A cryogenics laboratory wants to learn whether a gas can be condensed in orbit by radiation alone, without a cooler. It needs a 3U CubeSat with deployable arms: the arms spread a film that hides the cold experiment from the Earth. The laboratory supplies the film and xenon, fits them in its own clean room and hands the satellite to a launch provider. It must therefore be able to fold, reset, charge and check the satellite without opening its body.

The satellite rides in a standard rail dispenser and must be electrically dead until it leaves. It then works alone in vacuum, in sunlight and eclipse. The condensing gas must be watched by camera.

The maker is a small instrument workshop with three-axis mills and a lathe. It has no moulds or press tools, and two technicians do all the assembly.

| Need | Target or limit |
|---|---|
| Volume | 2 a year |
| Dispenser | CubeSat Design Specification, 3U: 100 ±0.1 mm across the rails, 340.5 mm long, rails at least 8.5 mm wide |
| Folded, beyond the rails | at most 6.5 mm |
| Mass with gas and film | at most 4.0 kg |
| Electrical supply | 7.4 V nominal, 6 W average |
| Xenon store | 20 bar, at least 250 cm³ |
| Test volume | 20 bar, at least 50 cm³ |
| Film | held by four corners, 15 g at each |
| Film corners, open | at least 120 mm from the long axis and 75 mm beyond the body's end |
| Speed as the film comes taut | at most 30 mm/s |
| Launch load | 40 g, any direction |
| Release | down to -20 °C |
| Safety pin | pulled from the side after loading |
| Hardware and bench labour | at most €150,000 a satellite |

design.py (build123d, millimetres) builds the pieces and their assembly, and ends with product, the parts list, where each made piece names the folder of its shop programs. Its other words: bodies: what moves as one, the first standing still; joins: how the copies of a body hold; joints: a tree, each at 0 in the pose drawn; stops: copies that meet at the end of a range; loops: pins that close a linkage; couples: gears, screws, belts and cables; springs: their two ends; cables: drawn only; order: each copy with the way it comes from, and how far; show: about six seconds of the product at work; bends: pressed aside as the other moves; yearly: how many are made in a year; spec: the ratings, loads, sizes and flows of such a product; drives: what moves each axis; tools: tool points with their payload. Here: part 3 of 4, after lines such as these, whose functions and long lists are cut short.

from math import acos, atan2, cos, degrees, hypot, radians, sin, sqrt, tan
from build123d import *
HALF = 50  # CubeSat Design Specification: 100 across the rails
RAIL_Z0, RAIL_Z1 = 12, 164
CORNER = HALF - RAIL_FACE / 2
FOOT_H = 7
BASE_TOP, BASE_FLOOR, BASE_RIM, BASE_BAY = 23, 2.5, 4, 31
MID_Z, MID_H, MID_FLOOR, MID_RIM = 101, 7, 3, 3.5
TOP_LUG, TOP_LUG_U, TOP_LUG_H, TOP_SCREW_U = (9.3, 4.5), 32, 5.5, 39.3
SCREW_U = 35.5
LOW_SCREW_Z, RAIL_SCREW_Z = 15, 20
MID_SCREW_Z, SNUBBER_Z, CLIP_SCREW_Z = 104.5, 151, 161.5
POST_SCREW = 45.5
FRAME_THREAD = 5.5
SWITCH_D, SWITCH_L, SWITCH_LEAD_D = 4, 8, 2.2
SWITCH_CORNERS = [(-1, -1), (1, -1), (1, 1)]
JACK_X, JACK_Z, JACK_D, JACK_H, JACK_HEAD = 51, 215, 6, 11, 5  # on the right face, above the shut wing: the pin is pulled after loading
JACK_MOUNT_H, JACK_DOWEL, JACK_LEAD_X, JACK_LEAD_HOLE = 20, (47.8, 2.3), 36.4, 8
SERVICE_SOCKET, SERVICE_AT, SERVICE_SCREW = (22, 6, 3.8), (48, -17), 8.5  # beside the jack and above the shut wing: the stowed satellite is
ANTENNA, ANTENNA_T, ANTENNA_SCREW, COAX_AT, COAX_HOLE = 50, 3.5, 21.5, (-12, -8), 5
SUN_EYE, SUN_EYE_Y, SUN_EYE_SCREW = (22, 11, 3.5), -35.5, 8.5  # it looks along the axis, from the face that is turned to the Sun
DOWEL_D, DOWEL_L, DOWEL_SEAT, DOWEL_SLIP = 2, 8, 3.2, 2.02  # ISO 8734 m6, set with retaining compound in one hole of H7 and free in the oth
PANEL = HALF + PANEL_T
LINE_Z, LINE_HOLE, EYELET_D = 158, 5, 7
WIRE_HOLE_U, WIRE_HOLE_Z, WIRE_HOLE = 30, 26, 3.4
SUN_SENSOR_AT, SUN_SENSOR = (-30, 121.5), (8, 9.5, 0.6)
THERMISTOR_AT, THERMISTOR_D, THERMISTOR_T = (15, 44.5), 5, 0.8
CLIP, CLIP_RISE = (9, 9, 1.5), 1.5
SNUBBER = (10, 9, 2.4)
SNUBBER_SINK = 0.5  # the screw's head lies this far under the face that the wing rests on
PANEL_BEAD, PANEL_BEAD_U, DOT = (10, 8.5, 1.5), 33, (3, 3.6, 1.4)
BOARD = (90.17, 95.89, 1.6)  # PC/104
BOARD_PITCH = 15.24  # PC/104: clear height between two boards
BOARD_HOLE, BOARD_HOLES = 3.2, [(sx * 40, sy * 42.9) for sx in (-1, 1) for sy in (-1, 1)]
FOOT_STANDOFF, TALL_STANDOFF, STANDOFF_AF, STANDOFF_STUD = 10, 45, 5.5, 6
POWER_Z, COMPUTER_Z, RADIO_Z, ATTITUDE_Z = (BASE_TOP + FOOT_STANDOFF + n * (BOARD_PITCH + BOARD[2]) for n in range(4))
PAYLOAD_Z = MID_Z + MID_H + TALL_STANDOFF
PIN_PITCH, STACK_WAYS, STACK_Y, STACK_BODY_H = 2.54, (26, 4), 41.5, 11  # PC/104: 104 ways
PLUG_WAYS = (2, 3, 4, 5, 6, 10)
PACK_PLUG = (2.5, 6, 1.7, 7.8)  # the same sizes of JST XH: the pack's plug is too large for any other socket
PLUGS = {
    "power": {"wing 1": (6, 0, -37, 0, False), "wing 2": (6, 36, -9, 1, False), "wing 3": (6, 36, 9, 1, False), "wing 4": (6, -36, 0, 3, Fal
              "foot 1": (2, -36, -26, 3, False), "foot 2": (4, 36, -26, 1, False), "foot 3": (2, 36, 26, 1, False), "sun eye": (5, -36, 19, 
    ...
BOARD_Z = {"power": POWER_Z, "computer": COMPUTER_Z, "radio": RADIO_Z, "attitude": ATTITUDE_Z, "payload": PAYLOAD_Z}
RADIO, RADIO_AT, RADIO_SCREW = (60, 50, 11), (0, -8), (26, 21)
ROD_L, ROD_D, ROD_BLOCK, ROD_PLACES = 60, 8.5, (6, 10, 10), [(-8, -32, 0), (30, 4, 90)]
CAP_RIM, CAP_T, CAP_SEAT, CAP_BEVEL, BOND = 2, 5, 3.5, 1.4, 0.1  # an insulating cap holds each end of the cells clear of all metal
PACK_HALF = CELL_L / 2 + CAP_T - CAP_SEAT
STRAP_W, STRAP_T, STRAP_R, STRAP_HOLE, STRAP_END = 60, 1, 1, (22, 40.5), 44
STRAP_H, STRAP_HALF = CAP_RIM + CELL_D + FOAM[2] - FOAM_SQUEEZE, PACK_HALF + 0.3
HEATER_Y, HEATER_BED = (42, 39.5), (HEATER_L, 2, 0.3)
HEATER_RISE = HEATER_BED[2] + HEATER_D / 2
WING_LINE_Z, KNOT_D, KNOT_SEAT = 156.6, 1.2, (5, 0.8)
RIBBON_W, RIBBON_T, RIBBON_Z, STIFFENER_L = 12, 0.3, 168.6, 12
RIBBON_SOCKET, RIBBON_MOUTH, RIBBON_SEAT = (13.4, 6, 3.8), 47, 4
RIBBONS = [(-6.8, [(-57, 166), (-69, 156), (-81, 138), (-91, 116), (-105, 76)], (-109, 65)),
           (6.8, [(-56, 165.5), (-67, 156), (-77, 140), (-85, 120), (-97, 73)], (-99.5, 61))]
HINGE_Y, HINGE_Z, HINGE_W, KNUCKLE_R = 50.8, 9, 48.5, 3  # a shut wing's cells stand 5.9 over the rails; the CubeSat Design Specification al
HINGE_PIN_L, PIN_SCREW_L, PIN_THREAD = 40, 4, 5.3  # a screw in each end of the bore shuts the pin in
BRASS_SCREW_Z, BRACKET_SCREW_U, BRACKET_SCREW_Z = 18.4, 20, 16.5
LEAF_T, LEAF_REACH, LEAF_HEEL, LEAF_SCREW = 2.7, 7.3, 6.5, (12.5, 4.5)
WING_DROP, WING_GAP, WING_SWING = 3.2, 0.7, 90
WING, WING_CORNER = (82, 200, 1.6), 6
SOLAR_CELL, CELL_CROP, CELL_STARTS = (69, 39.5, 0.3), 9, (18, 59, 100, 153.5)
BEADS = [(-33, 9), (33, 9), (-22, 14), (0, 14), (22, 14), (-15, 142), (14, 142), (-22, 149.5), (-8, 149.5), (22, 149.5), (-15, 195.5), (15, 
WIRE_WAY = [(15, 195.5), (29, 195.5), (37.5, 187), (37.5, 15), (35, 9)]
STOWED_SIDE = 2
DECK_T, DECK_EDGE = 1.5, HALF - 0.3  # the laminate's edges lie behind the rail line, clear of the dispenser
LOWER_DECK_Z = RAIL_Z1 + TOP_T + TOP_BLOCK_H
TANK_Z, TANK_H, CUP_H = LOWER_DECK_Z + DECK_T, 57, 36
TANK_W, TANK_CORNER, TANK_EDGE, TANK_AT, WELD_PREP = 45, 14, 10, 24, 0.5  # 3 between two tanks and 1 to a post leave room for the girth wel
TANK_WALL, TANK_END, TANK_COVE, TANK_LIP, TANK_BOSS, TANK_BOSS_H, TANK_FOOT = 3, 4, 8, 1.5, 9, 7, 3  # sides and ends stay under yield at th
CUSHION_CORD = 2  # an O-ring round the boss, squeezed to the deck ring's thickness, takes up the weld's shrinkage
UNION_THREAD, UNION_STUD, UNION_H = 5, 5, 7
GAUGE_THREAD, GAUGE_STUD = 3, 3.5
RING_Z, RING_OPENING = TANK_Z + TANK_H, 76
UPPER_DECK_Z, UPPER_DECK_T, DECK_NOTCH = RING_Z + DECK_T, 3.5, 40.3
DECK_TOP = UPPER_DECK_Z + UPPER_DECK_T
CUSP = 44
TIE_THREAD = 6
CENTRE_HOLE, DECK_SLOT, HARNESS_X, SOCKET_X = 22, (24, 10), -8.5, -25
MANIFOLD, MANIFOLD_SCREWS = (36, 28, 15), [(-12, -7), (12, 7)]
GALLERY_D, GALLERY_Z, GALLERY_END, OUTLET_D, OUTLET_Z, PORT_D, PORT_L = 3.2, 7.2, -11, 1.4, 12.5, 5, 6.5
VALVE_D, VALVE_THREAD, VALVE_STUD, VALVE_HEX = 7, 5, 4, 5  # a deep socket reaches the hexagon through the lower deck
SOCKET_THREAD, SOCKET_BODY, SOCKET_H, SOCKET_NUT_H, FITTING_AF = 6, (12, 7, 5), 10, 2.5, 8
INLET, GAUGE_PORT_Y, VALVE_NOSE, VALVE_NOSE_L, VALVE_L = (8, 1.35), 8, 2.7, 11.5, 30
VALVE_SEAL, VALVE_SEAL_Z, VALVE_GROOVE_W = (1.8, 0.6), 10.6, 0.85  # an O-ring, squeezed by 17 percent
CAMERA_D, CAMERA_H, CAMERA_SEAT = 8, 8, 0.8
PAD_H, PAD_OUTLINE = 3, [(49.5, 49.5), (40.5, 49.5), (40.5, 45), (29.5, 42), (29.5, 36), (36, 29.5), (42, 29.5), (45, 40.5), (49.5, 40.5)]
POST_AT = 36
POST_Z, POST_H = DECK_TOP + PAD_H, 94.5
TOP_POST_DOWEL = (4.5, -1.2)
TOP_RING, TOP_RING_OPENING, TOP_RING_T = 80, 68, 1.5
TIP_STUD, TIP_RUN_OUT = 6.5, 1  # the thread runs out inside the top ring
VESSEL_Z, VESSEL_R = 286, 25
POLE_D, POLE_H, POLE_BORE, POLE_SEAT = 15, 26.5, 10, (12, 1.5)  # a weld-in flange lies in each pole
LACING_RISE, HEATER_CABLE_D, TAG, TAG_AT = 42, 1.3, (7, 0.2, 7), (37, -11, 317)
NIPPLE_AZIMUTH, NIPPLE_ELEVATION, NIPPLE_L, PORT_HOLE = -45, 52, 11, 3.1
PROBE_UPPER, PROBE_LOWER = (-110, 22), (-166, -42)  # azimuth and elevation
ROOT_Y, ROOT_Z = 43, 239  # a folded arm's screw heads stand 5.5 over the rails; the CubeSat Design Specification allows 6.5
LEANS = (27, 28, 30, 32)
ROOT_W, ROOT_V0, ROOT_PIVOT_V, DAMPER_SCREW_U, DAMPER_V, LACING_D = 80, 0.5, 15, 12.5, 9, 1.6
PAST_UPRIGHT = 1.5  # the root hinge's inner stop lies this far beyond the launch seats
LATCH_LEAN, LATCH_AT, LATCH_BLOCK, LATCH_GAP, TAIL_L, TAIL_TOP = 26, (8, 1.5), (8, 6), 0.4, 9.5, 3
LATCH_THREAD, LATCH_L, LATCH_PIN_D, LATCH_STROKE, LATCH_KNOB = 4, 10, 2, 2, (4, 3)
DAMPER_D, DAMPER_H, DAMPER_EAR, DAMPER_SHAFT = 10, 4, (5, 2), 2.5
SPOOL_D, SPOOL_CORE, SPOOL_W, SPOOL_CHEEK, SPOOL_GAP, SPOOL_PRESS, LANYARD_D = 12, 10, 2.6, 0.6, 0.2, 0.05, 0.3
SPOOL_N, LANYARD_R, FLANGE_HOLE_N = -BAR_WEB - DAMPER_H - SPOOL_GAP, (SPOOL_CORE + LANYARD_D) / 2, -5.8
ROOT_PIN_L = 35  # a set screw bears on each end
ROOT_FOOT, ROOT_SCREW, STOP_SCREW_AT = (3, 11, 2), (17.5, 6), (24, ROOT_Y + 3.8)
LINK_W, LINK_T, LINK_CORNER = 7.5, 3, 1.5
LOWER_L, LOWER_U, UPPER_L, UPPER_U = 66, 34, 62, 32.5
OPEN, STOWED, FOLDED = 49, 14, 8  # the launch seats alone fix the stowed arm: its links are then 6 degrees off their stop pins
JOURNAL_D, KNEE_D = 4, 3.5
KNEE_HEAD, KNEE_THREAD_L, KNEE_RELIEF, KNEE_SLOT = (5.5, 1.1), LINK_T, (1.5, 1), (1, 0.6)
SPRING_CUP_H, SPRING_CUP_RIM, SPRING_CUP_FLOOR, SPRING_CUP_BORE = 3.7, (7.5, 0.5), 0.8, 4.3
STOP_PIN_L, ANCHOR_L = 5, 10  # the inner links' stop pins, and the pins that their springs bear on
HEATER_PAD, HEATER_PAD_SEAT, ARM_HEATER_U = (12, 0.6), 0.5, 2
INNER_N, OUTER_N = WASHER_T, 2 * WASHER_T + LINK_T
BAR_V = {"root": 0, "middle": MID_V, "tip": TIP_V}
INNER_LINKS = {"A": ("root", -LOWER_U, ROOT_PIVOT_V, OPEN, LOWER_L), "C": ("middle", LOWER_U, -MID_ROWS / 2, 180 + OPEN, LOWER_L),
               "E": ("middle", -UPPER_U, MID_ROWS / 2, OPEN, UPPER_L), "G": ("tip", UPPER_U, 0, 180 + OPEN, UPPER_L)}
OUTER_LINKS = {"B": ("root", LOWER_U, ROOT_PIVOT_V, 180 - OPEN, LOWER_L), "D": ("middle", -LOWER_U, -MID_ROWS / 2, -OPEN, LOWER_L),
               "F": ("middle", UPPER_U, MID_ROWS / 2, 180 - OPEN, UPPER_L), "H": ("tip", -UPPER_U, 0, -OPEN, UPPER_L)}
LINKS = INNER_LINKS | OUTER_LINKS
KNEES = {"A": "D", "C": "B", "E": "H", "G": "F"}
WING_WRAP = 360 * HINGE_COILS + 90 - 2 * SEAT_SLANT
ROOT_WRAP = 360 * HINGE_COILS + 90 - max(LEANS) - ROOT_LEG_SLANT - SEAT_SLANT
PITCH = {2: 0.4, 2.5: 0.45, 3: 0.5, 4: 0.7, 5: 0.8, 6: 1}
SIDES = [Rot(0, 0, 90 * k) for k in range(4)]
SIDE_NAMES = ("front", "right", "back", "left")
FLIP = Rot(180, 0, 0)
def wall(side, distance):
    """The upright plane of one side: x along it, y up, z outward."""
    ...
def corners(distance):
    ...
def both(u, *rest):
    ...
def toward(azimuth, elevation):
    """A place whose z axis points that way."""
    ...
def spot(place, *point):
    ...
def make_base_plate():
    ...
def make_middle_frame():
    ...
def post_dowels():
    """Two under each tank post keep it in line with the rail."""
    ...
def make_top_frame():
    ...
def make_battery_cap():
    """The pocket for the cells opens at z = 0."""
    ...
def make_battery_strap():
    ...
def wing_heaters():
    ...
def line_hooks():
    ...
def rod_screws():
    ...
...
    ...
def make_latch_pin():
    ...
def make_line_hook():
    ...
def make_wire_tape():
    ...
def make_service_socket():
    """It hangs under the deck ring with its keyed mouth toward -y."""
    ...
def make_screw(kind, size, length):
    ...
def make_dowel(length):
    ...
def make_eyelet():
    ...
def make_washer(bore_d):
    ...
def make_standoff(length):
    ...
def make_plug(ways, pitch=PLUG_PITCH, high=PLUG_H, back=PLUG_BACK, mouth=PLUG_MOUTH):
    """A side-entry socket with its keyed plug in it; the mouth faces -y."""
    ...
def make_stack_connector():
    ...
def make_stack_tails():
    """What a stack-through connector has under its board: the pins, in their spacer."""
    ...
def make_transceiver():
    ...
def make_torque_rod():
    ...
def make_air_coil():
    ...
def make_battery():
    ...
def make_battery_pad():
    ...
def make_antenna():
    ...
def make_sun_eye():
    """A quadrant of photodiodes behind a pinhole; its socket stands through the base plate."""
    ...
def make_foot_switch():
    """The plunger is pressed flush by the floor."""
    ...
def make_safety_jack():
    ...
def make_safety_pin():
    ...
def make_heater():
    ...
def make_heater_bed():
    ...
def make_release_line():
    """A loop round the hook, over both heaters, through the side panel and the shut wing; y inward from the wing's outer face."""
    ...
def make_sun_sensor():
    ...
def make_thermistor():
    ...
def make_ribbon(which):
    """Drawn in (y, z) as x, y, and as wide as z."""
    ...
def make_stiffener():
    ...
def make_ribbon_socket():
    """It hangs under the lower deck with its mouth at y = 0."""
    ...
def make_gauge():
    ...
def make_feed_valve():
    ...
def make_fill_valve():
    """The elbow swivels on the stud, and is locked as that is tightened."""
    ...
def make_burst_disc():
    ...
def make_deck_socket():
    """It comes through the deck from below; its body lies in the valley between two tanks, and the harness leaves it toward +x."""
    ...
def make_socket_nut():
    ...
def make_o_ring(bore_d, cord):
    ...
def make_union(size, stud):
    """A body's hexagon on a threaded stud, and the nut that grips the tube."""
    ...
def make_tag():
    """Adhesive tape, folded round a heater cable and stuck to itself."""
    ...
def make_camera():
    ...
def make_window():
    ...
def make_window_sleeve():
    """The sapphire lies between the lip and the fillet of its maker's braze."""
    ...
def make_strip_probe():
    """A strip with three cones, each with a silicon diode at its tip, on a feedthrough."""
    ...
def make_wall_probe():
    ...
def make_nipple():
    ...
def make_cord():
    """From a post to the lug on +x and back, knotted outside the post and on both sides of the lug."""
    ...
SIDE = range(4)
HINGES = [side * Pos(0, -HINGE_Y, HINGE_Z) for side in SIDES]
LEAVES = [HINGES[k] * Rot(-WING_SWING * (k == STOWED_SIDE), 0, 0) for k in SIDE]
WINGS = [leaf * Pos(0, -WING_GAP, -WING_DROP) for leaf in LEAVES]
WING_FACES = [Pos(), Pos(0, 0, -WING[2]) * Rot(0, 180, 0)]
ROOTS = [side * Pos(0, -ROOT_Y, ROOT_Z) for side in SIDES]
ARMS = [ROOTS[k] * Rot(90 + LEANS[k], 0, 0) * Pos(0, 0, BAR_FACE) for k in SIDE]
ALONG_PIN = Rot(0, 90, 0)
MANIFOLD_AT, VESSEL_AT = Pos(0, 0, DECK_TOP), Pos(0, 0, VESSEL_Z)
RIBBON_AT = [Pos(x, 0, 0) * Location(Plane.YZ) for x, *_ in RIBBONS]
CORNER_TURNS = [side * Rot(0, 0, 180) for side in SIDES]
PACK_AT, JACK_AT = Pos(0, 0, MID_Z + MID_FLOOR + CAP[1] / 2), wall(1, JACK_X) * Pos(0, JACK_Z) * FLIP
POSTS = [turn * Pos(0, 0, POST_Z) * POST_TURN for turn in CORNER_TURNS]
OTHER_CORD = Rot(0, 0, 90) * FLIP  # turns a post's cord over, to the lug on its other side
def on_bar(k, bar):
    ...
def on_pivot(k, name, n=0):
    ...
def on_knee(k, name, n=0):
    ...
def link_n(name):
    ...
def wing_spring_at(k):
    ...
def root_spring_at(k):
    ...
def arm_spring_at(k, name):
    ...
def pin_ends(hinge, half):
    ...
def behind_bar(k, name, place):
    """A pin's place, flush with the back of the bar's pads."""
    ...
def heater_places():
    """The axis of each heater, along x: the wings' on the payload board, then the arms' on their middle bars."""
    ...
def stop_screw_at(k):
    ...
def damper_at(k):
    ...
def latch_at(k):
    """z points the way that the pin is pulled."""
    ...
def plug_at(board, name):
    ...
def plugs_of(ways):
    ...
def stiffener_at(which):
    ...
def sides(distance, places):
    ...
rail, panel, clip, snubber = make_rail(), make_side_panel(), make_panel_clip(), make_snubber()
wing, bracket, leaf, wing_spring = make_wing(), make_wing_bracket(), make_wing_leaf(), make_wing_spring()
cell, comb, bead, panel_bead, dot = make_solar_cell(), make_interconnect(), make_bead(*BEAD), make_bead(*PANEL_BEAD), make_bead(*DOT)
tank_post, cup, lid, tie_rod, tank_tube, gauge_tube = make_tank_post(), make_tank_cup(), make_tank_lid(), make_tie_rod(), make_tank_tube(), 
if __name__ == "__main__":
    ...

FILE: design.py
    union, gauge_union = make_union(UNION_THREAD, UNION_STUD), make_union(GAUGE_THREAD, GAUGE_STUD)
    battery_cap, pad, top_post, cord, tip = make_battery_cap(), make_corner_pad(), make_top_post(), make_cord(), make_post_tip()
    arm_bracket, root_plate, middle_bar, tip_bar, heater_pad = make_arm_bracket(), make_root_plate(), make_middle_bar(), make_tip_bar(), make_heater_pad()
    lower_inner, lower_outer, upper_inner, upper_outer = make_lower_inner_link(), make_lower_outer_link(), make_upper_inner_link(), make_upper_outer_link()
    short_drum, long_drum, knee_screw, sleeve = make_short_drum(), make_long_drum(), make_knee_screw(), make_spring_sleeve()
    root_spring, arm_spring, pivot_washer, knee_washer = make_root_spring(), make_arm_spring(), make_washer(JOURNAL_D), make_washer(KNEE_D)
    inner_spring, spring_cup, tails = make_inner_arm_spring(), make_spring_cup(), make_stack_tails()
    damper, damper_rotor, spool, latch_body, latch_pin = make_damper(), make_damper_rotor(), make_lanyard_spool(), make_latch_body(), make_latch_pin()
    line_hook, wire_tape = make_line_hook(), make_wire_tape()
    hinge_pin, root_pin, stop_pin, dowel, anchor_pin = (make_dowel(length) for length in (HINGE_PIN_L, ROOT_PIN_L, STOP_PIN_L, DOWEL_L, ANCHOR_L))
    foot_standoff, standoff, tall_standoff = make_standoff(FOOT_STANDOFF), make_standoff(BOARD_PITCH), make_standoff(TALL_STANDOFF)
    plug = {ways: make_plug(ways) for ways in PLUG_WAYS}
    stack, rod, heater, foot_switch, gauge = make_stack_connector(), make_torque_rod(), make_heater(), make_foot_switch(), make_gauge()
    eyelet, sun_sensor, thermistor, wall_probe, stiffener, ribbon_socket = make_eyelet(), make_sun_sensor(), make_thermistor(), make_wall_probe(), make_stiffener(), make_ribbon_socket()
    sunk = {size: make_screw("ISO10642", *size) for size in ((2, 4), (2, 6), (2, 8), (2, 10), (2.5, 8), (2.5, 10))}
    pan = {size: make_screw("ISO7045", *size) for size in ((2, 4), (2, 5), (2, 6), (2, 8), (2.5, 6), (2.5, 16), (3, 6))}
    button = {length: make_screw("ISO7380", 2.5, length) for length in (4, 6, 8)}
    heater_bed, cushion, (on_board_heaters, on_arm_heaters) = make_heater_bed(), make_o_ring(TANK_BOSS, CUSHION_CORD), heater_places()
    cap_screw, set_screw, pin_screw = make_screw("ISO4762", 2.5, 16), make_screw("ISO4026", 2, 5), make_screw("ISO4026", 2.5, PIN_SCREW_L)
    assembly = Compound(children=[
        Pos() * make_base_plate(),  # Base plate-1
        *[side * Pos(-HALF, -HALF, RAIL_Z0) * rail for side in SIDES],  # Rail
        Pos(0, 0, MID_Z) * make_middle_frame(),  # Middle frame-1
        Pos(0, 0, RAIL_Z1) * make_top_frame(),  # Top frame-1
        *[at * sunk[2, 6] for at in sides(HALF, [(SCREW_U, RAIL_SCREW_Z), (-POST_SCREW, MID_SCREW_Z)])],  # Rail screw
        *[at * sunk[2, 6] for at in sides(HALF, both(TOP_SCREW_U, CLIP_SCREW_Z))],  # Payload screw
        *[wall(k, HALF) * panel for k in SIDE],  # Side panel
        *[at * sunk[2, 8] for at in sides(PANEL, both(SCREW_U, LOW_SCREW_Z))],  # Panel foot screw
        *[at * button[8] for at in sides(PANEL, both(SCREW_U, MID_SCREW_Z))],  # Panel screw
        *[at * clip for at in sides(PANEL, both(SCREW_U, CLIP_SCREW_Z))],  # Panel clip
        *[at * sunk[2, 10] for at in sides(PANEL + CLIP[2], both(SCREW_U, CLIP_SCREW_Z))],  # Clip screw
        *[at * snubber for at in sides(PANEL, both(SCREW_U, SNUBBER_Z))],  # Snubber

        *[at * sunk[2, 6] for at in sides(PANEL + SNUBBER[2] - SNUBBER_SINK, both(SCREW_U, SNUBBER_Z))],  # Snubber screw
        *[at * eyelet for at in sides(PANEL, [(0, LINE_Z)])],  # Line eyelet
        *[at * sun_sensor for at in sides(PANEL, [SUN_SENSOR_AT])],  # Sun sensor
        *[at * thermistor for at in sides(PANEL, [THERMISTOR_AT])],  # Panel thermistor
        *[at * panel_bead for at in sides(PANEL, both(PANEL_BEAD_U, WIRE_HOLE_Z))],  # Panel staking
        *[at * dot for at in sides(PANEL, [(PANEL_BEAD_U, WIRE_HOLE_Z + (PANEL_BEAD[1] + DOT[1]) / 2), (THERMISTOR_AT[0], THERMISTOR_AT[1] + (THERMISTOR_D + DOT[1]) / 2)])],  # Staking dot
        *[Pos(sx * CORNER, sy * CORNER) * foot_switch for sx, sy in SWITCH_CORNERS],  # Foot switch
        Pos(CORNER, 0, RING_Z) * make_jack_mount(),  # Jack mount-1
        Pos(*JACK_DOWEL, RING_Z - DOWEL_SEAT) * dowel,  # Jack dowel-1
        JACK_AT * make_safety_jack(),  # Safety jack-1
        JACK_AT * make_safety_pin(),  # Safety pin-1
        Pos(*SERVICE_AT, RING_Z) * SIDES[1] * make_service_socket(),  # Service socket-1
        *[Pos(x, y, RING_Z - SERVICE_SOCKET[2]) * FLIP * pan[2, 8] for x, y in service_screws()],  # Service screw
        Pos(0, SUN_EYE_Y, FOOT_H) * make_sun_eye(),  # Fine sun sensor-1
        *[Pos(x, y, FOOT_H - SUN_EYE[2]) * FLIP * pan[2, 6] for x, y in both(SUN_EYE_SCREW, SUN_EYE_Y)],  # Sensor screw
        Pos(0, 0, FOOT_H) * make_antenna(),  # Patch antenna-1
        *[Pos(x, y, FOOT_H - ANTENNA_T) * FLIP * pan[2, 6] for x, y in corners(ANTENNA_SCREW)],  # Antenna screw
        *[Pos(x, y, BASE_TOP) * foot_standoff for x, y in BOARD_HOLES],  # Foot standoff
        *[Pos(x, y, z + BOARD[2]) * standoff for z in (POWER_Z, COMPUTER_Z, RADIO_Z) for x, y in BOARD_HOLES],  # Standoff
        *[Pos(x, y, MID_Z + MID_H) * tall_standoff for x, y in BOARD_HOLES],  # Tall standoff
        *[Pos(x, y, z + BOARD[2]) * pan[3, 6] for z in (ATTITUDE_Z, PAYLOAD_Z) for x, y in BOARD_HOLES],  # Board screw
        Pos(0, 0, POWER_Z) * make_power_board(),  # Power board-1
        Pos(0, 0, COMPUTER_Z) * make_computer_board(),  # Computer board-1
        Pos(0, 0, RADIO_Z) * make_radio_board(),  # Radio board-1
        Pos(0, 0, ATTITUDE_Z) * make_attitude_board(),  # Attitude board-1
        Pos(0, 0, PAYLOAD_Z) * make_payload_board(),  # Payload board-1
        Pos(0, STACK_Y, POWER_Z + BOARD[2]) * stack,  # Base connector-1
        *[Pos(0, STACK_Y, z + BOARD[2]) * stack for z in (COMPUTER_Z, RADIO_Z, ATTITUDE_Z)],  # Stack connector
        *[Pos(0, STACK_Y, z) * tails for z in (COMPUTER_Z, RADIO_Z, ATTITUDE_Z)],  # Stack tails
        *[plug_at(*which) * plug[2] for which in plugs_of(2)],  # Plug 2 way
        *[plug_at(*which) * plug[3] for which in plugs_of(3)],  # Plug 3 way
        *[plug_at(*which) * plug[4] for which in plugs_of(4)],  # Plug 4 way
        *[plug_at(*which) * plug[5] for which in plugs_of(5)],  # Plug 5 way
        *[plug_at(*which) * plug[6] for which in plugs_of(6)],  # Plug 6 way
        *[plug_at(*which) * plug[10] for which in plugs_of(10)],  # Plug 10 way
        plug_at("power", "battery") * make_plug(4, *PACK_PLUG),  # Battery plug-1
        Pos(*RADIO_AT, RADIO_Z + BOARD[2]) * make_transceiver(),  # Transceiver-1
        *[Pos(x, y, RADIO_Z) * FLIP * pan[2.5, 6] for x, y in radio_screws()],  # Radio screw
        *[Pos(x, y, ATTITUDE_Z + BOARD[2]) * Rot(0, 0, turn) * rod for x, y, turn in ROD_PLACES],  # Torque rod
        *[Pos(at.X, at.Y, ATTITUDE_Z) * FLIP * pan[2, 6] for at in rod_screws()],  # Rod screw
        Pos(0, 0, MID_Z) * make_air_coil(),  # Air coil-1
        PACK_AT * make_battery(),  # Battery-1
        *[PACK_AT * wall(k, PACK_HALF - CAP_T) * FLIP * battery_cap for k in (0, 2)],  # Battery cap
        Pos(0, 0, MID_Z + MID_FLOOR) * make_battery_strap(),  # Battery strap-1
        Pos(0, 0, MID_Z + MID_FLOOR + STRAP_H) * make_battery_pad(),  # Battery pad-1
        *[Pos(sx * STRAP_HOLE[0], sy * STRAP_HOLE[1], MID_Z + MID_FLOOR + STRAP_T) * button[4] for sx, sy in corners(1)],  # Strap screw
        *[at * heater for at in on_board_heaters],  # Wing heater
        *[at * Pos(0, 0, -HEATER_RISE) * heater_bed for at in on_board_heaters + on_arm_heaters],  # Heater bed
        *[Pos(at.X, at.Y, PAYLOAD_Z + BOARD[2]) * line_hook for at in line_hooks()],  # Line hook
        SIDES[STOWED_SIDE] * Pos(0, -HINGE_Y - WING_DROP - WING[2], WING_LINE_Z) * make_release_line(),  # Release line-1
        *[Pos(x, -RIBBON_MOUTH, LOWER_DECK_Z) * ribbon_socket for x, *_ in RIBBONS],  # Flat cable socket
        RIBBON_AT[0] * make_ribbon(0),  # Outer flat cable-1
        RIBBON_AT[1] * make_ribbon(1),  # Inner flat cable-1
        *[stiffener_at(which) * stiffener for which in (0, 1)],  # Cable stiffener
        *[at * bracket for at in HINGES],  # Wing bracket
        *[at * sunk[2, 6] for at in sides(HINGE_Y, both(BRACKET_SCREW_U, BRACKET_SCREW_Z))],  # Bracket screw
        *[at * pan[2, 6] for at in sides(HINGE_Y, [(0, BRASS_SCREW_Z)])],  # Brass screw
        *[at * ALONG_PIN * Pos(0, 0, -HINGE_PIN_L / 2) * hinge_pin for at in HINGES],  # Hinge pin
        *[end * button[PIN_SCREW_L] for at in HINGES for end in pin_ends(at, HINGE_W / 2)],  # Hinge pin screw
        *[wing_spring_at(k) * wing_spring for k in SIDE if k != STOWED_SIDE],  # Wing spring
        wing_spring_at(STOWED_SIDE) * make_wing_spring_wound(),  # Wing spring wound-1
        *[at * leaf for at in LEAVES],  # Wing leaf
        *[at * wing for at in WINGS],  # Wing
        *[at * Pos(u, -s, -WING[2]) * FLIP * sunk[2, 4] for at in WINGS for u, s in both(*LEAF_SCREW)],  # Leaf screw
        *[at * face * Pos(0, -s) * cell for at in WINGS for face in WING_FACES for s in CELL_STARTS],  # Solar cell
        *[at * face * Pos(0, -s) * comb for at in WINGS for face in WING_FACES for s in CELL_STARTS],  # Interconnect
        *[at * Pos(u, -s) * bead for at in WINGS for u, s in BEADS],  # Wing staking
        *[at * WING_FACES[1] * Pos(u, -s) * wire_tape for at in WINGS for u, s in both(WIRE_WAY[2][0], (WIRE_WAY[2][1] + WIRE_WAY[3][1]) / 2)],  # Wire tape
        Pos(0, 0, LOWER_DECK_Z) * make_lower_deck(),  # Lower deck-1
        *[side * Pos(-CORNER, -CORNER, TANK_Z) * tank_post for side in SIDES],  # Tank post
        *[Pos(x, y, RAIL_Z1) * FLIP * cap_screw for x, y in corners(POST_SCREW)],  # Tank post screw
        *[Pos(x, y, LOWER_DECK_Z - DOWEL_SEAT) * dowel for x, y in post_dowels()],  # Tank post dowel
        *[Pos(x, y, TANK_Z + CUP_H) * FLIP * cup for x, y in corners(TANK_AT)],  # Tank cup
        *[Pos(x, y, TANK_Z + CUP_H) * lid for x, y in corners(TANK_AT)],  # Tank lid
        *[Pos(x, y, RING_Z + TANK_BOSS_H) * union for x, y in corners(TANK_AT)],  # Tank union
        *[Pos(x, y, RING_Z + DECK_T / 2) * cushion for x, y in corners(TANK_AT)],  # Tank cushion
        Pos(-CUSP, 0, TANK_Z) * tie_rod,  # Tie rod-1
        Pos(-CUSP, 0, LOWER_DECK_Z) * FLIP * button[6],  # Tie rod screw-1
        Pos(0, 0, RING_Z) * make_deck_ring(),  # Deck ring-1
        Pos(0, 0, UPPER_DECK_Z) * make_upper_deck(),  # Upper deck-1
        *[side * Pos(0, -CUSP, DECK_TOP) * sunk[2.5, 10] for side in SIDES],  # Deck screw
        MANIFOLD_AT * make_manifold(),  # Manifold-1
        *[Pos(x, y, UPPER_DECK_Z) * FLIP * sunk[2.5, 8] for x, y in MANIFOLD_SCREWS],  # Manifold screw
        *[MANIFOLD_AT * Pos(sx * INLET[0], sy * INLET[1]) * Rot(0, 0, degrees(atan2(sy * (TANK_AT - INLET[1]), sx * (TANK_AT - INLET[0])))) * tank_tube for sx, sy in corners(1)],  # Tank tube
        *[MANIFOLD_AT * side * gauge_tube for side in SIDES[::2]],  # Gauge tube
        *[MANIFOLD_AT * side * Pos(0, -GAUGE_PORT_Y) * FLIP * gauge_union for side in SIDES[::2]],  # Gauge union
        *[side * Pos(0, -CUSP, RING_Z) * gauge for side in SIDES[::2]],  # Pressure transducer
        MANIFOLD_AT * make_feed_valve(),  # Feed valve-1
        MANIFOLD_AT * Pos(0, 0, VALVE_SEAL_Z) * make_o_ring(*VALVE_SEAL),  # Valve seal-1
        MANIFOLD_AT * wall(1, MANIFOLD[0] / 2) * Pos(0, GALLERY_Z) * make_fill_valve(),  # Fill valve-1
        MANIFOLD_AT * wall(2, MANIFOLD[1] / 2) * Pos(0, GALLERY_Z) * make_burst_disc(),  # Burst disc-1
        MANIFOLD_AT * make_feed_tube(),  # Feed tube-1
        MANIFOLD_AT * Pos(0, 0, MANIFOLD[2] - CAMERA_SEAT) * make_camera(),  # Camera-1
        Pos(SOCKET_X, 0, DECK_TOP) * make_deck_socket(),  # Deck socket-1
        Pos(SOCKET_X, 0, DECK_TOP + SOCKET_NUT_H) * make_socket_nut(),  # Socket nut-1
        *[turn * Pos(POST_AT, POST_AT, DECK_TOP) * pad for turn in CORNER_TURNS],  # Corner pad
        *[Pos(x, y, POST_Z) * pan[2.5, 16] for x, y in corners(POST_SCREW)],  # Pad screw
        *[at * top_post for at in POSTS],  # Top post
        *[at * Pos(*TOP_POST_DOWEL, -PAD_H) * dowel for at in POSTS],  # Top post dowel
        *[Pos(x, y, DECK_TOP) * FLIP * sunk[2.5, 8] for x, y in corners(POST_AT)],  # Top post screw
        Pos(0, 0, POST_Z + POST_H) * make_top_ring(),  # Top ring-1
        *[Pos(x, y, POST_Z + POST_H + TOP_RING_T) * tip for x, y in corners(POST_AT)],  # Post tip
        VESSEL_AT * FLIP * make_vessel_bowl(),  # Vessel bowl-1
        VESSEL_AT * make_vessel_dome(),  # Vessel dome-1
        VESSEL_AT * toward(NIPPLE_AZIMUTH, NIPPLE_ELEVATION) * Pos(0, 0, VESSEL_R) * make_nipple(),  # Feed nipple-1
        VESSEL_AT * FLIP * Pos(0, 0, POLE_H) * make_window(),  # Window-1
        VESSEL_AT * FLIP * Pos(0, 0, POLE_H) * make_window_sleeve(),  # Window sleeve-1
        VESSEL_AT * Pos(0, 0, POLE_H) * make_strip_probe(),  # Strip probe-1
        *[VESSEL_AT * toward(*port) * Pos(0, 0, VESSEL_R) * wall_probe for port in (PROBE_UPPER, PROBE_LOWER)],  # Wall probe
        *[VESSEL_AT * turn * hand * cord for turn in CORNER_TURNS for hand in (Pos(), OTHER_CORD)],  # Vessel cord
        Pos(TAG_AT) * Rot(0, 0, -45) * make_tag(),  # Cable tag-1
        *[at * arm_bracket for at in ROOTS],  # Arm bracket
        *[at * Pos(u, y, DECK_TOP - ROOT_Z + ROOT_FOOT[2]) * pan[2, 5] for at in ROOTS for u, y in both(*ROOT_SCREW)],  # Arm bracket screw
        *[at * ALONG_PIN * Pos(0, 0, -ROOT_PIN_L / 2) * root_pin for at in ROOTS],  # Root pin
        *[end * pin_screw for at in ROOTS for end in pin_ends(at, ROOT_PIN_L / 2 + PIN_SCREW_L)],  # Root pin screw
        *[root_spring_at(k) * root_spring for k in SIDE],  # Root spring
        *[stop_screw_at(k) * set_screw for k in SIDE],  # Stop screw
        *[on_bar(k, "root") * root_plate for k in SIDE],  # Root plate
        *[latch_at(k) * latch_body for k in SIDE],  # Latch body
        *[latch_at(k) * latch_pin for k in SIDE],  # Latch pin
        *[damper_at(k) * damper for k in SIDE],  # Damper
        *[damper_at(k) * damper_rotor for k in SIDE],  # Damper rotor
        *[damper_at(k) * Pos(u, 0, DAMPER_EAR[1]) * pan[2, 4] for k in SIDE for u, in both(DAMPER_SCREW_U)],  # Damper screw
        *[damper_at(k) * Pos(0, 0, DAMPER_H + SPOOL_GAP) * spool for k in SIDE],  # Lanyard spool
        *[on_bar(k, "middle") * middle_bar for k in SIDE],  # Middle bar
        *[on_bar(k, "tip") * tip_bar for k in SIDE],  # Tip bar
        *[on_bar(k, "middle") * Pos(0, 0, -HEATER_PAD_SEAT) * heater_pad for k in SIDE],  # Heater pad
        *[at * heater for at in on_arm_heaters],  # Arm heater
        *[on_pivot(k, name, INNER_N) * lower_inner for k in SIDE for name in "AC"],  # Lower inner link
        *[on_pivot(k, name, OUTER_N) * lower_outer for k in SIDE for name in "BD"],  # Lower outer link
        *[on_pivot(k, name, INNER_N) * upper_inner for k in SIDE for name in "EG"],  # Upper inner link
        *[on_pivot(k, name, OUTER_N) * upper_outer for k in SIDE for name in "FH"],  # Upper outer link
        *[on_pivot(k, name) * short_drum for k in SIDE for name in INNER_LINKS],  # Short drum
        *[on_pivot(k, name) * long_drum for k in SIDE for name in OUTER_LINKS],  # Long drum
        *[on_pivot(k, name, link_n(name) + LINK_T + SPRING_CUP_FLOOR * (name in INNER_LINKS)) * pan[2, 5] for k in SIDE for name in LINKS],  # Pivot screw
        *[on_pivot(k, name) * pivot_washer for k in SIDE for name in INNER_LINKS],  # Pivot washer
        *[on_pivot(k, name) * sleeve for k in SIDE for name in OUTER_LINKS],  # Spring sleeve
        *[arm_spring_at(k, name) * arm_spring for k in SIDE for name in OUTER_LINKS],  # Arm spring
        *[arm_spring_at(k, name) * inner_spring for k in SIDE for name in INNER_LINKS],  # Inner arm spring
        *[on_pivot(k, name, INNER_N + LINK_T) * spring_cup for k in SIDE for name in INNER_LINKS],  # Spring cup
        *[behind_bar(k, name, anchor_place) * anchor_pin for k in SIDE for name in INNER_LINKS],  # Anchor pin
        *[behind_bar(k, name, stop_pin_place) * stop_pin for k in SIDE for name in INNER_LINKS],  # Stop pin
        *[behind_bar(k, name, stop_pin_place) * dowel for k in SIDE for name in OUTER_LINKS],  # Long stop pin
        *[on_knee(k, name, INNER_N + LINK_T) * knee_washer for k in SIDE for name in INNER_LINKS],  # Knee washer
        *[on_knee(k, name, INNER_N + LINK_T) * knee_screw for k in SIDE for name in INNER_LINKS],  # Knee screw
    ])


# ================================================================ Product
def copies(name, count, first=1):
    return [f"{name}-{n}" for n in range(first, first + count)]


def share(name, k, each=1):
    """The copies that belong to side k."""
    return copies(name, each, k * each + 1)


def one(name, k):
    return f"{name}-{k + 1}"


def xyz(place, *point):
    return [round(c, 5) for c in spot(place, *point or (0, 0, 0))]


def way(place, *heading):
    return [round(c, 8) for c in spot(place, *heading) - place.position]


def made(name, material, finish, **more):
    return {name: {"folder": name.lower().replace(" ", "_"), "material": material, "finish": finish, **more}}


def thread(male, d, z0, z1, x=0, y=0):
    return {"male": male, "d": d, "pitch": PITCH[d], "from": [x, y, z0], "to": [x, y, z1]}


def unit(bought, material, finish, grams, *threads, **more):
    return {"bought": bought, "material": material, "finish": finish, "grams": grams, **({"threads": list(threads)} if threads else {}), **more}


def standoff_unit(length):
    return unit(f"hexagon spacer M3 x {length}, male and female", "brass C360", "brass", round(0.2 * length, 1), thread(True, 3, 0, -STANDOFF_STUD), thread(False, 3, length, length - STANDOFF_STUD))


def dowel_unit(length):
    return unit(f"hardened dowel pin 2 m6 x {length}, steel, ISO 8734", "hardened steel, 60 HRC", "ground steel", round(0.025 * length, 2))


def union_unit(size, stud, grams):
    return unit(f"compression union M{size} for 1/16 inch tube, with seal, 35 bar", STEEL_316, "stainless steel", grams, thread(True, size, 0, -stud))


def staking():
    return {"bought": "epoxy resin, as staking compound", "material": "resin", "finish": "#e8642c plastic"}


AL_6061, AL_7075, LAMINATE, STEEL_316, SPRING_WIRE = "aluminium 6061-T6", "aluminium 7075-T6", "phenolic laminate", "stainless steel 316", "stainless spring steel 301"
CARBON = "#14110f plastic"
HARD_COAT = "#2c2e33 anodised"  # CubeSat Design Specification: the rail line is hard-anodised; threads and dowel holes are masked, and the sizes include the coat
LINK_PIECES = {"A": "Lower inner link", "C": "Lower inner link", "B": "Lower outer link", "D": "Lower outer link",
               "E": "Upper inner link", "G": "Upper inner link", "F": "Upper outer link", "H": "Upper outer link"}
BAR_PIECES = {"root": "Root plate", "middle": "Middle bar", "tip": "Tip bar"}
PORT_STUD = thread(True, PORT_D, 0, -UNION_STUD)
SAFETY = "remove-before-flight pin with its switched jack, 3 A"
DAMPER = "sealed miniature rotary damper, silicone fluid for vacuum, 4 N mm at 40 rpm, knurled shaft 2.5"
LATCH = "miniature index plunger M4 x 10 with knob, pin 2, stroke 2, stainless steel, 1 to 3 N"
HEATER = "wirewound axial resistor 5.1 ohm, 5 W for a pulse of 10 s"
VIEWPORT = "weld-in cryogenic viewport, sapphire 8 x 1.5 brazed behind the lip of a 316 sleeve, 35 bar"

# Every screw is set with thread lock.
PIECES = {
    **made("Base plate", AL_6061, HARD_COAT), **made("Rail", AL_6061, HARD_COAT), **made("Middle frame", AL_6061, "aluminium"), **made("Top frame", AL_6061, HARD_COAT),
    **made("Side panel", LAMINATE, CARBON), **made("Panel clip", AL_6061, "#55575a paint"), **made("Snubber", "acetal (POM)", "black plastic"),
    **made("Battery strap", "aluminium 5052-H32", "aluminium"), **made("Battery cap", LAMINATE, "#d9e8d2 plastic"),
    **{name: entry for board in BOARD_Z for name, entry in made(f"{board.title()} board", "FR4", "green plastic").items()},
    **made("Wing", LAMINATE, "#2b2622 plastic"), **made("Wing bracket", AL_7075, "aluminium"), **made("Wing leaf", AL_7075, "aluminium"),
    **{name: entry for spring in ("Wing spring", "Wing spring wound", "Root spring", "Arm spring", "Inner arm spring") for name, entry in made(spring, SPRING_WIRE, "stainless steel", flexible=True).items()},
    **made("Lower deck", LAMINATE, "#e2d9a2 plastic"), **made("Deck ring", LAMINATE, "#d9e8d2 plastic"), **made("Upper deck", AL_6061, "aluminium"),
    **made("Tank post", AL_6061, HARD_COAT), **made("Jack mount", AL_6061, "aluminium"),
    **made("Tie rod", "stainless steel 303", "stainless steel"),
    # The vessel is polished and has a clear lacquer; the tanks' working pressure is 20 bar
    **{name: entry for wetted in ("Tank cup", "Tank lid", "Manifold", "Tank tube", "Gauge tube", "Feed tube", "Vessel dome", "Vessel bowl") for name, entry in made(wetted, STEEL_316, "stainless steel").items()},
    **made("Corner pad", LAMINATE, "#d9e8d2 plastic"), **made("Top post", AL_6061, "#45464c paint"), **made("Top ring", AL_6061, "aluminium"),
    **made("Post tip", AL_7075, "#efece2 anodised", threads=[thread(True, 2.5, -TIP_RUN_OUT, -TIP_STUD)]),
    **made("Arm bracket", AL_7075, "aluminium"), **made("Heater pad", LAMINATE, "#dde4f2 plastic"),
    **{name: entry for bar in BAR_PIECES.values() for name, entry in made(bar, AL_7075, "aluminium").items()},
    **{name: entry for link_name in "AE" for name, entry in made(LINK_PIECES[link_name], AL_7075, "aluminium", threads=[thread(False, 2, LINK_T, 0, LINKS[link_name][4])]).items()},
    **made("Lower outer link", AL_7075, "aluminium"), **made("Upper outer link", AL_7075, "aluminium"),
    **made("Short drum", "stainless steel 303", "stainless steel"), **made("Long drum", "stainless steel 303", "stainless steel"),
    **made("Knee screw", "stainless steel 303", "stainless steel", threads=[thread(True, 2, -KNEE_RELIEF[1], -KNEE_THREAD_L)]), **made("Spring sleeve", "phosphor bronze", "bronze"),
    **made("Spring cup", AL_7075, "aluminium"), **made("Lanyard spool", "acetal (POM)", "white plastic"),
    "Damper": unit(DAMPER, "PC", "grey plastic", 0.6), "Damper rotor": unit(DAMPER, "stainless steel 303", "stainless steel", 0.6),
    "Latch body": unit(LATCH, "stainless steel 303", "stainless steel", 0.7, thread(True, LATCH_THREAD, 0, LATCH_BLOCK[0])), "Latch pin": unit(LATCH, "hardened steel, 56 HRC", "stainless steel", 0.6),
    **{name: {"bought": size, "finish": "stainless steel"} for name, size in {
        "Rail screw": "ISO10642 M2x6", "Panel screw": "ISO7380 M2.5x8", "Clip screw": "ISO10642 M2x10", "Snubber screw": "ISO10642 M2x6", "Antenna screw": "ISO7045 M2x6",
        "Board screw": "ISO7045 M3x6", "Rod screw": "ISO7045 M2x6", "Strap screw": "ISO7380 M2.5x4", "Bracket screw": "ISO10642 M2x6", "Leaf screw": "ISO10642 M2x4",
        "Tank post screw": "ISO4762 M2.5x16", "Tie rod screw": "ISO7380 M2.5x6", "Deck screw": "ISO10642 M2.5x10", "Manifold screw": "ISO10642 M2.5x8", "Pad screw": "ISO7045 M2.5x16",
        "Top post screw": "ISO10642 M2.5x8", "Arm bracket screw": "ISO7045 M2x5", "Stop screw": "ISO4026 M2x5", "Pivot screw": "ISO7045 M2x5",
        "Damper screw": "ISO7045 M2x4", "Service screw": "ISO7045 M2x8", "Payload screw": "ISO10642 M2x6", "Sensor screw": "ISO7045 M2x6", "Radio screw": "ISO7045 M2.5x6", "Hinge pin screw": "ISO7380 M2.5x4", "Root pin screw": "ISO4026 M2.5x4",
        "Hinge pin": f"ISO2338 2x{HINGE_PIN_L}", "Root pin": f"ISO2338 2x{ROOT_PIN_L}"}.items()},
    "Stop pin": dowel_unit(STOP_PIN_L), "Anchor pin": dowel_unit(ANCHOR_L),
    **{name: dowel_unit(DOWEL_L) for name in ("Long stop pin", "Tank post dowel", "Top post dowel", "Jack dowel")},
    "Line eyelet": unit("tubular eyelet 5 x 1.9, nickel-plated", "brass C260", "nickel", 0.1),
    "Panel foot screw": {"bought": "ISO10642 M2x8", "finish": "blackened steel"},
    "Brass screw": {"bought": "ISO7045 M2x6", "finish": "brass"},
    "Pivot washer": unit("PTFE thrust washer 4.1 x 7 x 0.25", "PTFE", "white plastic", 0.01),
    "Knee washer": unit("PTFE thrust washer 3.6 x 7 x 0.25", "PTFE", "white plastic", 0.02),
    "Foot standoff": standoff_unit(FOOT_STANDOFF), "Standoff": standoff_unit(BOARD_PITCH), "Tall standoff": standoff_unit(TALL_STANDOFF),
    "Sun sensor": unit("two-lead photodiode of 7.5 mm2, 2.6 mA in full sunlight, as a coarse sun sensor, on a polyimide patch", "PET", "#c9781c plastic", 0.2),
    "Fine sun sensor": unit("two-axis fine sun sensor, 110 degree field, I2C, 3.3 V 10 mW, with its socket", "aluminium 6061-T6", "black plastic", 2.2),
    "Panel thermistor": unit("NTC thermistor 10 k in a ring lug", "copper", "tin", 0.1),
    "Panel staking": staking(), "Staking dot": staking(), "Wing staking": staking(),
    "Foot switch": unit("plunger separation switch M4, 3 A", "stainless steel 303", "stainless steel", 1, thread(True, SWITCH_D, 0.5, SWITCH_L)),
    "Safety jack": unit(SAFETY, "PA6", "black plastic", 1, thread(True, JACK_D, 0, JACK_H)),
    "Safety pin": unit(SAFETY, "brass C360", "red plastic", 1),
    "Patch antenna": unit("S-band patch antenna 50 x 50 with a coaxial socket", "FR4", "#d9d2b4 plastic", 35),
    "Base connector": unit("PC/104 socket with short solder tails of 3, 104 ways, 3 A a pin", "PBT-GF30", "black plastic", 10),
    "Stack tails": unit("tails and spacer of the PC/104 stack-through connector", "PBT-GF30", "black plastic", 5),
    "Stack connector": unit("PC/104 stack-through connector, 104 ways, 3 A a pin", "PBT-GF30", "black plastic", 10),
    **{f"Plug {ways} way": unit(f"JST PH side-entry socket with its keyed plug, {ways} ways, 2 A", "PA6", "#efe9d8 plastic", round(0.15 * ways + 0.2, 1)) for ways in PLUG_WAYS},
    "Battery plug": unit("JST XH side-entry socket with its keyed plug, 4 ways, 3 A", "PA6", "#efe9d8 plastic", 1.2),
    "Service socket": unit("keyed nano-D socket with screw ears and a lead, 15 ways, 1 A", "aluminium 6061-T6", "nickel", 1.2),
    "Line hook": unit("solder turret terminal 3 x 1.9 for a hole of 1.5", "brass C360", "tin", 0.1),
    "Wire tape": unit("polyimide adhesive tape 4 x 0.1, cut to length", "PET", "#c9781c plastic", 0.1, flexible=True),
    "Valve seal": {"bought": f"ORING {VALVE_SEAL[0]}x{VALVE_SEAL[1]}", "material": "rubber FKM"},
    "Transceiver": unit("S-band transceiver module 5 V 4 W", "aluminium 6061-T6", "aluminium", 85,
                        *[thread(False, 2.5, 0, FRAME_THREAD, sx * RADIO_SCREW[0], sy * RADIO_SCREW[1]) for sx, sy in corners(1)]),

    "Torque rod": unit("magnetic torque rod 0.2 A m2, 5 V 0.2 W", "copper", "copper", 30, *[thread(False, 2, 0, FRAME_THREAD, u) for u, in both((ROD_L - ROD_BLOCK[0]) / 2)]),
    "Air coil": unit("air-core magnetic torquer coil 0.2 A m2, 5 V 0.6 W", "copper", "copper", 50),
    "Battery": unit("lithium-ion pack 2S2P 18650, 7.4 V 38 Wh, with protection circuit, thermistor and a foil heater of 22 ohm", "steel DC01", "#2f5fa8 plastic", 215),
    "Battery pad": unit("self-adhesive silicone foam 60 x 50 x 3", "foam", "grey plastic", 2.3),
    "Heater bed": unit("mica strip 5.4 x 2 x 0.3", "glass", "#dde4f2 plastic", 0.01),
    "Wing heater": unit(HEATER, "copper", "#7fa6c8 plastic", 0.15),
    "Arm heater": unit(HEATER, "copper", "#50607c plastic", 0.15),
    "Release line": unit("braided nylon cord 0.4", "PA6", "white plastic", 0.01, flexible=True),
    "Flat cable socket": unit("push-in socket for a flat cable, 10 ways, 1 mm pitch, with a lead", "PA6", "#efe9d8 plastic", 0.4),
    "Outer flat cable": unit("flat flexible cable, 10 ways, 1 mm pitch, cut to length", "PET", "white plastic", 0.9, flexible=True),
    "Inner flat cable": unit("flat flexible cable, 10 ways, 1 mm pitch, cut to length", "PET", "white plastic", 0.9, flexible=True),
    "Cable stiffener": unit("polyimide stiffener tape 12 x 12 x 0.2", "PET", "#e0a818 plastic", 0.04, flexible=True),
    "Solar cell": unit("triple-junction solar cell 69 x 39.5 with cover glass and bypass diode, 2.35 V 0.43 A", "glass", "#1c130f plastic", 2.6),
    "Interconnect": unit("silver-plated cell interconnect with three tabs", "copper", "silver", 0.1),
    "Pressure transducer": unit("pressure transducer 0 to 35 bar, 5 V, with a 1/16 inch compression port", STEEL_316, "stainless steel", 7, thread(False, 2.5, 0, -TIE_THREAD)),
    "Feed valve": unit("cartridge solenoid valve M5, normally closed, 35 bar, relieving backward at 3 bar, 6 to 12 V 1 W, with seals", STEEL_316, "stainless steel", 8, thread(True, VALVE_THREAD, 0, VALVE_STUD)),
    "Fill valve": unit("fill and check valve M5 on a 45 degree swivel elbow, with cap and seal, 35 bar", STEEL_316, "stainless steel", 5, PORT_STUD),
    "Burst disc": unit("burst disc M5, 30 bar, with seal", STEEL_316, "stainless steel", 3, PORT_STUD),
    "Deck socket": unit("keyed right-angle bulkhead socket M6, rear-mounted, with its plug, 15 ways, 1.5 A", "brass C360", "nickel", 4, thread(True, SOCKET_THREAD, -UPPER_DECK_T, SOCKET_NUT_H + 1)),
    "Socket nut": unit("jam nut M6, 8 across flats", "brass C360", "nickel", 0.6, thread(False, SOCKET_THREAD, 0, -SOCKET_NUT_H)),
    "Tank cushion": {"bought": f"ORING {TANK_BOSS}x{CUSHION_CORD}", "material": "silicone"},
    "Camera": unit("camera module 8 mm with LED ring, 3.3 V 0.2 W", "aluminium 6061-T6", "black plastic", 1),
    "Feed nipple": unit("weld-on compression union for 1/16 inch tube", STEEL_316, "stainless steel", 1),
    "Tank union": union_unit(UNION_THREAD, UNION_STUD, 1.8), "Gauge union": union_unit(GAUGE_THREAD, GAUGE_STUD, 1.1),
    "Cable tag": unit("polyimide tape flag", "PET", "#e0a818 plastic", 0.01, flexible=True),
    "Window": unit(VIEWPORT, "glass", "clear", 0.3), "Window sleeve": unit(VIEWPORT, STEEL_316, "stainless steel", 1.2),
    "Strip probe": unit("level and temperature probe with three silicon diodes on a weld-in glass-sealed feedthrough, 35 bar, 10 uA", STEEL_316, "stainless steel", 2),
    "Wall probe": unit("cone probe with a silicon diode on a weld-in glass-sealed feedthrough, 35 bar, 10 uA", STEEL_316, "#d9c27a plastic", 0.3),
    "Vessel cord": unit("aramid cord 0.6", "PA6", "#e6c860 plastic", 0.04, flexible=True),
}


# ---------------------------------------------------------------- Bodies and joints
def link_copy(k, name):
    return share(LINK_PIECES[name], k, 2)[name in "CDGH"]


def at_link(piece, k, name):
    """The copy of a small piece that stands at that link's pivot or knee."""
    links = list(LINKS if piece == "Pivot screw" else INNER_LINKS if name in INNER_LINKS else OUTER_LINKS)
    return share(piece, k, len(links))[links.index(name)]


def drum_copy(k, name):
    return at_link("Short drum" if name in INNER_LINKS else "Long drum", k, name)


def bar_pins(k, name):
    """The stop pin comes first."""
    return [at_link(piece, k, name) for piece in (("Stop pin", "Anchor pin") if name in INNER_LINKS else ("Long stop pin",))]


def link_spring(k, name):
    return at_link("Inner arm spring" if name in INNER_LINKS else "Arm spring", k, name)


def link_spacer(k, name):
    return at_link("Pivot washer" if name in INNER_LINKS else "Spring sleeve", k, name)


def arm_heater_bed(k):
    return one("Heater bed", len(wing_heaters()) + k)


def body(k, what):
    return f"{SIDE_NAMES[k]} " + (f"link {what}" if what in LINKS else f"{what} bar" if what in BAR_V else what)


def wing_spring_copy(k):
    return "Wing spring wound-1" if k == STOWED_SIDE else one("Wing spring", k - (k > STOWED_SIDE))


def hinge(k, name, on, moves, place, axis, low, high, **more):
    return {"name": f"{SIDE_NAMES[k]} {name}", "type": "hinge", "on": on if on == "frame" else body(k, on), "moves": body(k, moves),
            "at": xyz(place), "axis": way(place, *axis), "range": [low, high], **more}


def spring(copy, place, path, fixed, moving, reverse=False):
    tips = [xyz(place, *path[-1] @ 1), xyz(place, *path[0] @ 0)][::-1 if reverse else 1]
    return {"copy": copy, "from": [fixed, tips[0]], "to": [moving, tips[1]]}


FOLD, ALONG, NORMAL = OPEN - FOLDED, (1, 0, 0), (0, 0, 1)
SPOOL_RATIO = round(2 * (LOWER_L + UPPER_L) * (sin(radians(OPEN)) - sin(radians(FOLDED))) / LANYARD_R / radians(FOLD), 1)  # the mean over the stroke
FLAT_CABLES = ["Outer flat cable-1", "Inner flat cable-1"]
BODIES, JOINTS, STOPS, LOOPS, COUPLES, SPRINGS = {"frame": []}, [], [], [], [], []
for n, (x, *_) in enumerate(RIBBONS):  # the test cables are pulled out before the front wing is shut
    BODIES[f"test cable {n + 1}"] = [FLAT_CABLES[n], one("Cable stiffener", n)]
    JOINTS += [{"name": f"test cable {n + 1}", "type": "slide", "on": "frame", "moves": f"test cable {n + 1}", "at": [x, -RIBBON_MOUTH, RIBBON_Z], "axis": [0, -1, 0], "range": [0, 220], "loose": True}]
for k, side_name in enumerate(SIDE_NAMES):
    BODIES[body(k, "wing")] = [one("Wing", k), one("Wing leaf", k), *share("Leaf screw", k, 2), *share("Solar cell", k, 2 * len(CELL_STARTS)),
                               *share("Interconnect", k, 2 * len(CELL_STARTS)), *share("Wing staking", k, len(BEADS)), *share("Wire tape", k, 2)]
    for bar, piece in BAR_PIECES.items():
        BODIES[body(k, bar)] = [one(piece, k), *[copy for name in LINKS if LINKS[name][0] == bar for copy in (*bar_pins(k, name), link_spacer(k, name), link_spring(k, name))]]
    BODIES[body(k, "middle")] += [one("Heater pad", k), arm_heater_bed(k), one("Arm heater", k)]
    BODIES[body(k, "root")] += [one("Damper", k), *share("Damper screw", k, 2)]
    BODIES[body(k, "spool")], BODIES[body(k, "latch")] = [one("Damper rotor", k), one("Lanyard spool", k)], [one("Latch pin", k)]
    for name in LINKS:
        BODIES[body(k, name)] = [link_copy(k, name), drum_copy(k, name), at_link("Pivot screw", k, name)]
    for name in INNER_LINKS:
        BODIES[body(k, name)] += [at_link(piece, k, name) for piece in ("Knee screw", "Knee washer", "Spring cup")]

    shut = 0 if k == STOWED_SIDE else -WING_SWING
    JOINTS += [
        hinge(k, "wing", "frame", "wing", HINGES[k], ALONG, shut, shut + WING_SWING, **({"holds_by": ["Release line-1", one("Wing", k)]} if k == STOWED_SIDE else {})),
        {"name": body(k, "latch"), "type": "slide", "on": "frame", "moves": body(k, "latch"), "at": xyz(latch_at(k)), "axis": way(latch_at(k), *NORMAL), "range": [0, LATCH_STROKE]},
        hinge(k, "lean", "frame", "root", ROOTS[k], ALONG, -LEANS[k] - PAST_UPRIGHT, 0, after={body(k, "latch"): LATCH_STROKE}),
        {"name": body(k, "spool"), "type": "hinge", "on": body(k, "root"), "moves": body(k, "spool"), "at": xyz(damper_at(k)), "axis": way(damper_at(k), *NORMAL)},
        hinge(k, "reach", "root", "A", on_pivot(k, "A"), NORMAL, -FOLD, 0),
        hinge(k, "pivot B", "root", "B", on_pivot(k, "B"), NORMAL, 0, FOLD),
        hinge(k, "lower knee", "A", "D", on_knee(k, "A"), NORMAL, 0, 2 * FOLD),
        hinge(k, "pivot D", "D", "middle", on_pivot(k, "D"), NORMAL, -FOLD, 0),
        hinge(k, "pivot C", "middle", "C", on_pivot(k, "C"), NORMAL, -FOLD, 0),
        hinge(k, "pivot E", "middle", "E", on_pivot(k, "E"), NORMAL, -FOLD, 0),
        hinge(k, "pivot F", "middle", "F", on_pivot(k, "F"), NORMAL, 0, FOLD),
        hinge(k, "upper knee", "E", "H", on_knee(k, "E"), NORMAL, 0, 2 * FOLD),
        hinge(k, "pivot H", "H", "tip", on_pivot(k, "H"), NORMAL, -FOLD, 0),
        hinge(k, "pivot G", "tip", "G", on_pivot(k, "G"), NORMAL, -FOLD, 0)]
    LOOPS += [{"between": [body(k, KNEES[name]), body(k, name)], "at": xyz(on_knee(k, name)), "axis": way(ARMS[k], *NORMAL)} for name in "CG"]
    COUPLES += [{"follows": f"{side_name} {follows}", "drive": f"{side_name} {drive}", "ratio": ratio, "cable": True}
                for follows, drive, ratio in (("pivot B", "reach", -1), ("pivot C", "pivot D", 1), ("pivot E", "pivot D", 1), ("pivot F", "pivot E", -1), ("pivot G", "pivot H", 1),
                                              ("spool", "pivot H", SPOOL_RATIO))]
    STOPS += [{"joint": f"{side_name} {joint}", "at": angle, "between": pair} for joint, angle, pair in (
        ("wing", shut + WING_SWING, [one("Wing leaf", k), "Base plate-1"]), ("wing", shut, [one("Wing", k), share("Snubber", k, 2)[0]]),
        ("lean", 0, [one("Root plate", k), one("Stop screw", k)]), ("lean", -LEANS[k] - PAST_UPRIGHT, [one("Root plate", k), one("Arm bracket", k)]),
        *[("reach" if name == "A" else f"pivot {name}", angle, [link_copy(k, name), bar_pins(k, name)[0]]) for name in LINKS for angle in (0, FOLD if name in "BF" else -FOLD)])]
    SPRINGS += [spring(wing_spring_copy(k), wing_spring_at(k), hinge_spring_path(WING_WRAP + WING_SWING * (k == STOWED_SIDE)), "frame", body(k, "wing")),
                spring(one("Root spring", k), root_spring_at(k), hinge_spring_path(ROOT_WRAP), "frame", body(k, "root")),
                *[spring(link_spring(k, name), arm_spring_at(k, name), arm_spring_path(), body(k, LINKS[name][0]), body(k, name), reverse=True) for name in OUTER_LINKS],
                *[spring(link_spring(k, name), arm_spring_at(k, name), inner_spring_path(), body(k, LINKS[name][0]), body(k, name)) for name in INNER_LINKS]]


# ---------------------------------------------------------------- Joins
def board_copy(board):
    return f"{board.title()} board-1"


def plug_copy(board, name):
    ways = PLUGS[board][name][0]
    return "Battery plug-1" if name == "battery" else one(f"Plug {ways} way", plugs_of(ways).index((board, name)))


def on_board(board):
    """What is soldered to a board: above it, and under it."""
    above = {"power": ["Base connector-1"], "computer": ["Stack connector-1"], "radio": ["Stack connector-2", "Transceiver-1"], "attitude": ["Stack connector-3"],
             "payload": copies("Wing heater", 4 * len(HEATER_Y)) + copies("Line hook", 4)}[board]
    under, plugs = {"computer": ["Stack tails-1"], "radio": ["Stack tails-2"], "attitude": ["Stack tails-3"]}.get(board, []), PLUGS.get(board, {})
    return above + [plug_copy(board, name) for name in plugs if plugs[name][4]], under + [plug_copy(board, name) for name in plugs if not plugs[name][4]]


def panel_fittings(k):
    return [one("Line eyelet", k), one("Sun sensor", k), one("Panel thermistor", k)], share("Panel staking", k, 2) + share("Staking dot", k, 2)


JOINS = [[copy, board_copy(board), "solder"] for board in BOARD_Z for face in on_board(board) for copy in face]
JOINS += [[bed, "Payload board-1", "glue"] for bed in copies("Heater bed", len(wing_heaters()))]
JOINS += [[copy, "Base plate-1", "glue"] for copy in copies("Foot switch", len(SWITCH_CORNERS))] + [["Safety jack-1", "Jack mount-1", "glue"]]  # thread lock holds their set depth
JOINS += [[cap, other, "glue"] for cap in copies("Battery cap", 2) for other in ("Battery-1", "Middle frame-1")]  # bedded in silicone
JOINS += [[dowel, "Top frame-1", "glue"] for dowel in copies("Tank post dowel", len(post_dowels()))] + [["Jack dowel-1", "Jack mount-1", "glue"]]  # retaining compound
JOINS += [["Battery pad-1", "Battery strap-1", "glue"], ["Air coil-1", "Middle frame-1", "glue"], ["Camera-1", "Manifold-1", "glue"],
          *[[copy, "Vessel dome-1", "weld"] for copy in ("Feed nipple-1", "Strip probe-1", "Wall probe-1")],
          *[[copy, "Vessel bowl-1", "weld"] for copy in ("Vessel dome-1", "Window sleeve-1", "Wall probe-2")],
          ["Feed tube-1", "Manifold-1", "braze"], ["Feed tube-1", "Feed nipple-1", "crimp"],
          ["Release line-1", one("Line hook", STOWED_SIDE), "tie"]]
for n in range(2):
    JOINS += [[one("Flat cable socket", n), "Lower deck-1", "glue"], [one("Cable stiffener", n), FLAT_CABLES[n], "glue"],
              [one("Gauge tube", n), one("Gauge union", n), "crimp"], [one("Gauge tube", n), one("Pressure transducer", n), "crimp"]]
for k in SIDE:
    JOINS += [*[[at_link("Knee screw", k, name), link_copy(k, name), "glue"] for name in INNER_LINKS], [one("Stop screw", k), "Upper deck-1", "glue"],  # thread lock
              [one("Latch body", k), one("Arm bracket", k), "glue"], [one("Lanyard spool", k), one("Damper rotor", k), "press"],
              [one("Tank lid", k), one("Tank cup", k), "weld"], [one("Tank tube", k), one("Tank union", k), "crimp"], [one("Tank tube", k), "Manifold-1", "braze"],
              *[[cord, other, "tie"] for cord in share("Vessel cord", k, 2) for other in ("Vessel bowl-1", one("Top post", k))],
              [one("Top post dowel", k), one("Top post", k), "glue"],  # retaining compound
              [one("Heater pad", k), one("Middle bar", k), "glue"], [arm_heater_bed(k), one("Heater pad", k), "glue"],
              [one("Arm heater", k), one("Heater pad", k), "glue"],  # by its leads only, potted in the pad's holes
              *[[pin, one(BAR_PIECES[LINKS[name][0]], k), "glue"] for name in LINKS for pin in bar_pins(k, name)],  # retaining compound, cured before the links go on
              *[[copy, one("Side panel", k), "glue"] for kind in panel_fittings(k) for copy in kind],
              *[[copy, one("Wing", k), "glue"] for copy in BODIES[body(k, "wing")] if copy.startswith(("Solar cell", "Interconnect", "Wing staking", "Wire tape"))]]


# ---------------------------------------------------------------- Order of assembly
ABOVE, BELOW = (0, 0, 1), (0, 0, -1)


def start(name):
    return {"put": [name]}


def put(names, heading, travel, place=Pos()):
    return {"put": [names] if isinstance(names, str) else names, "from": way(place, *heading), "travel": travel}


def in_place(names, how):
    return {"put": [names] if isinstance(names, str) else names, "in_place": how}
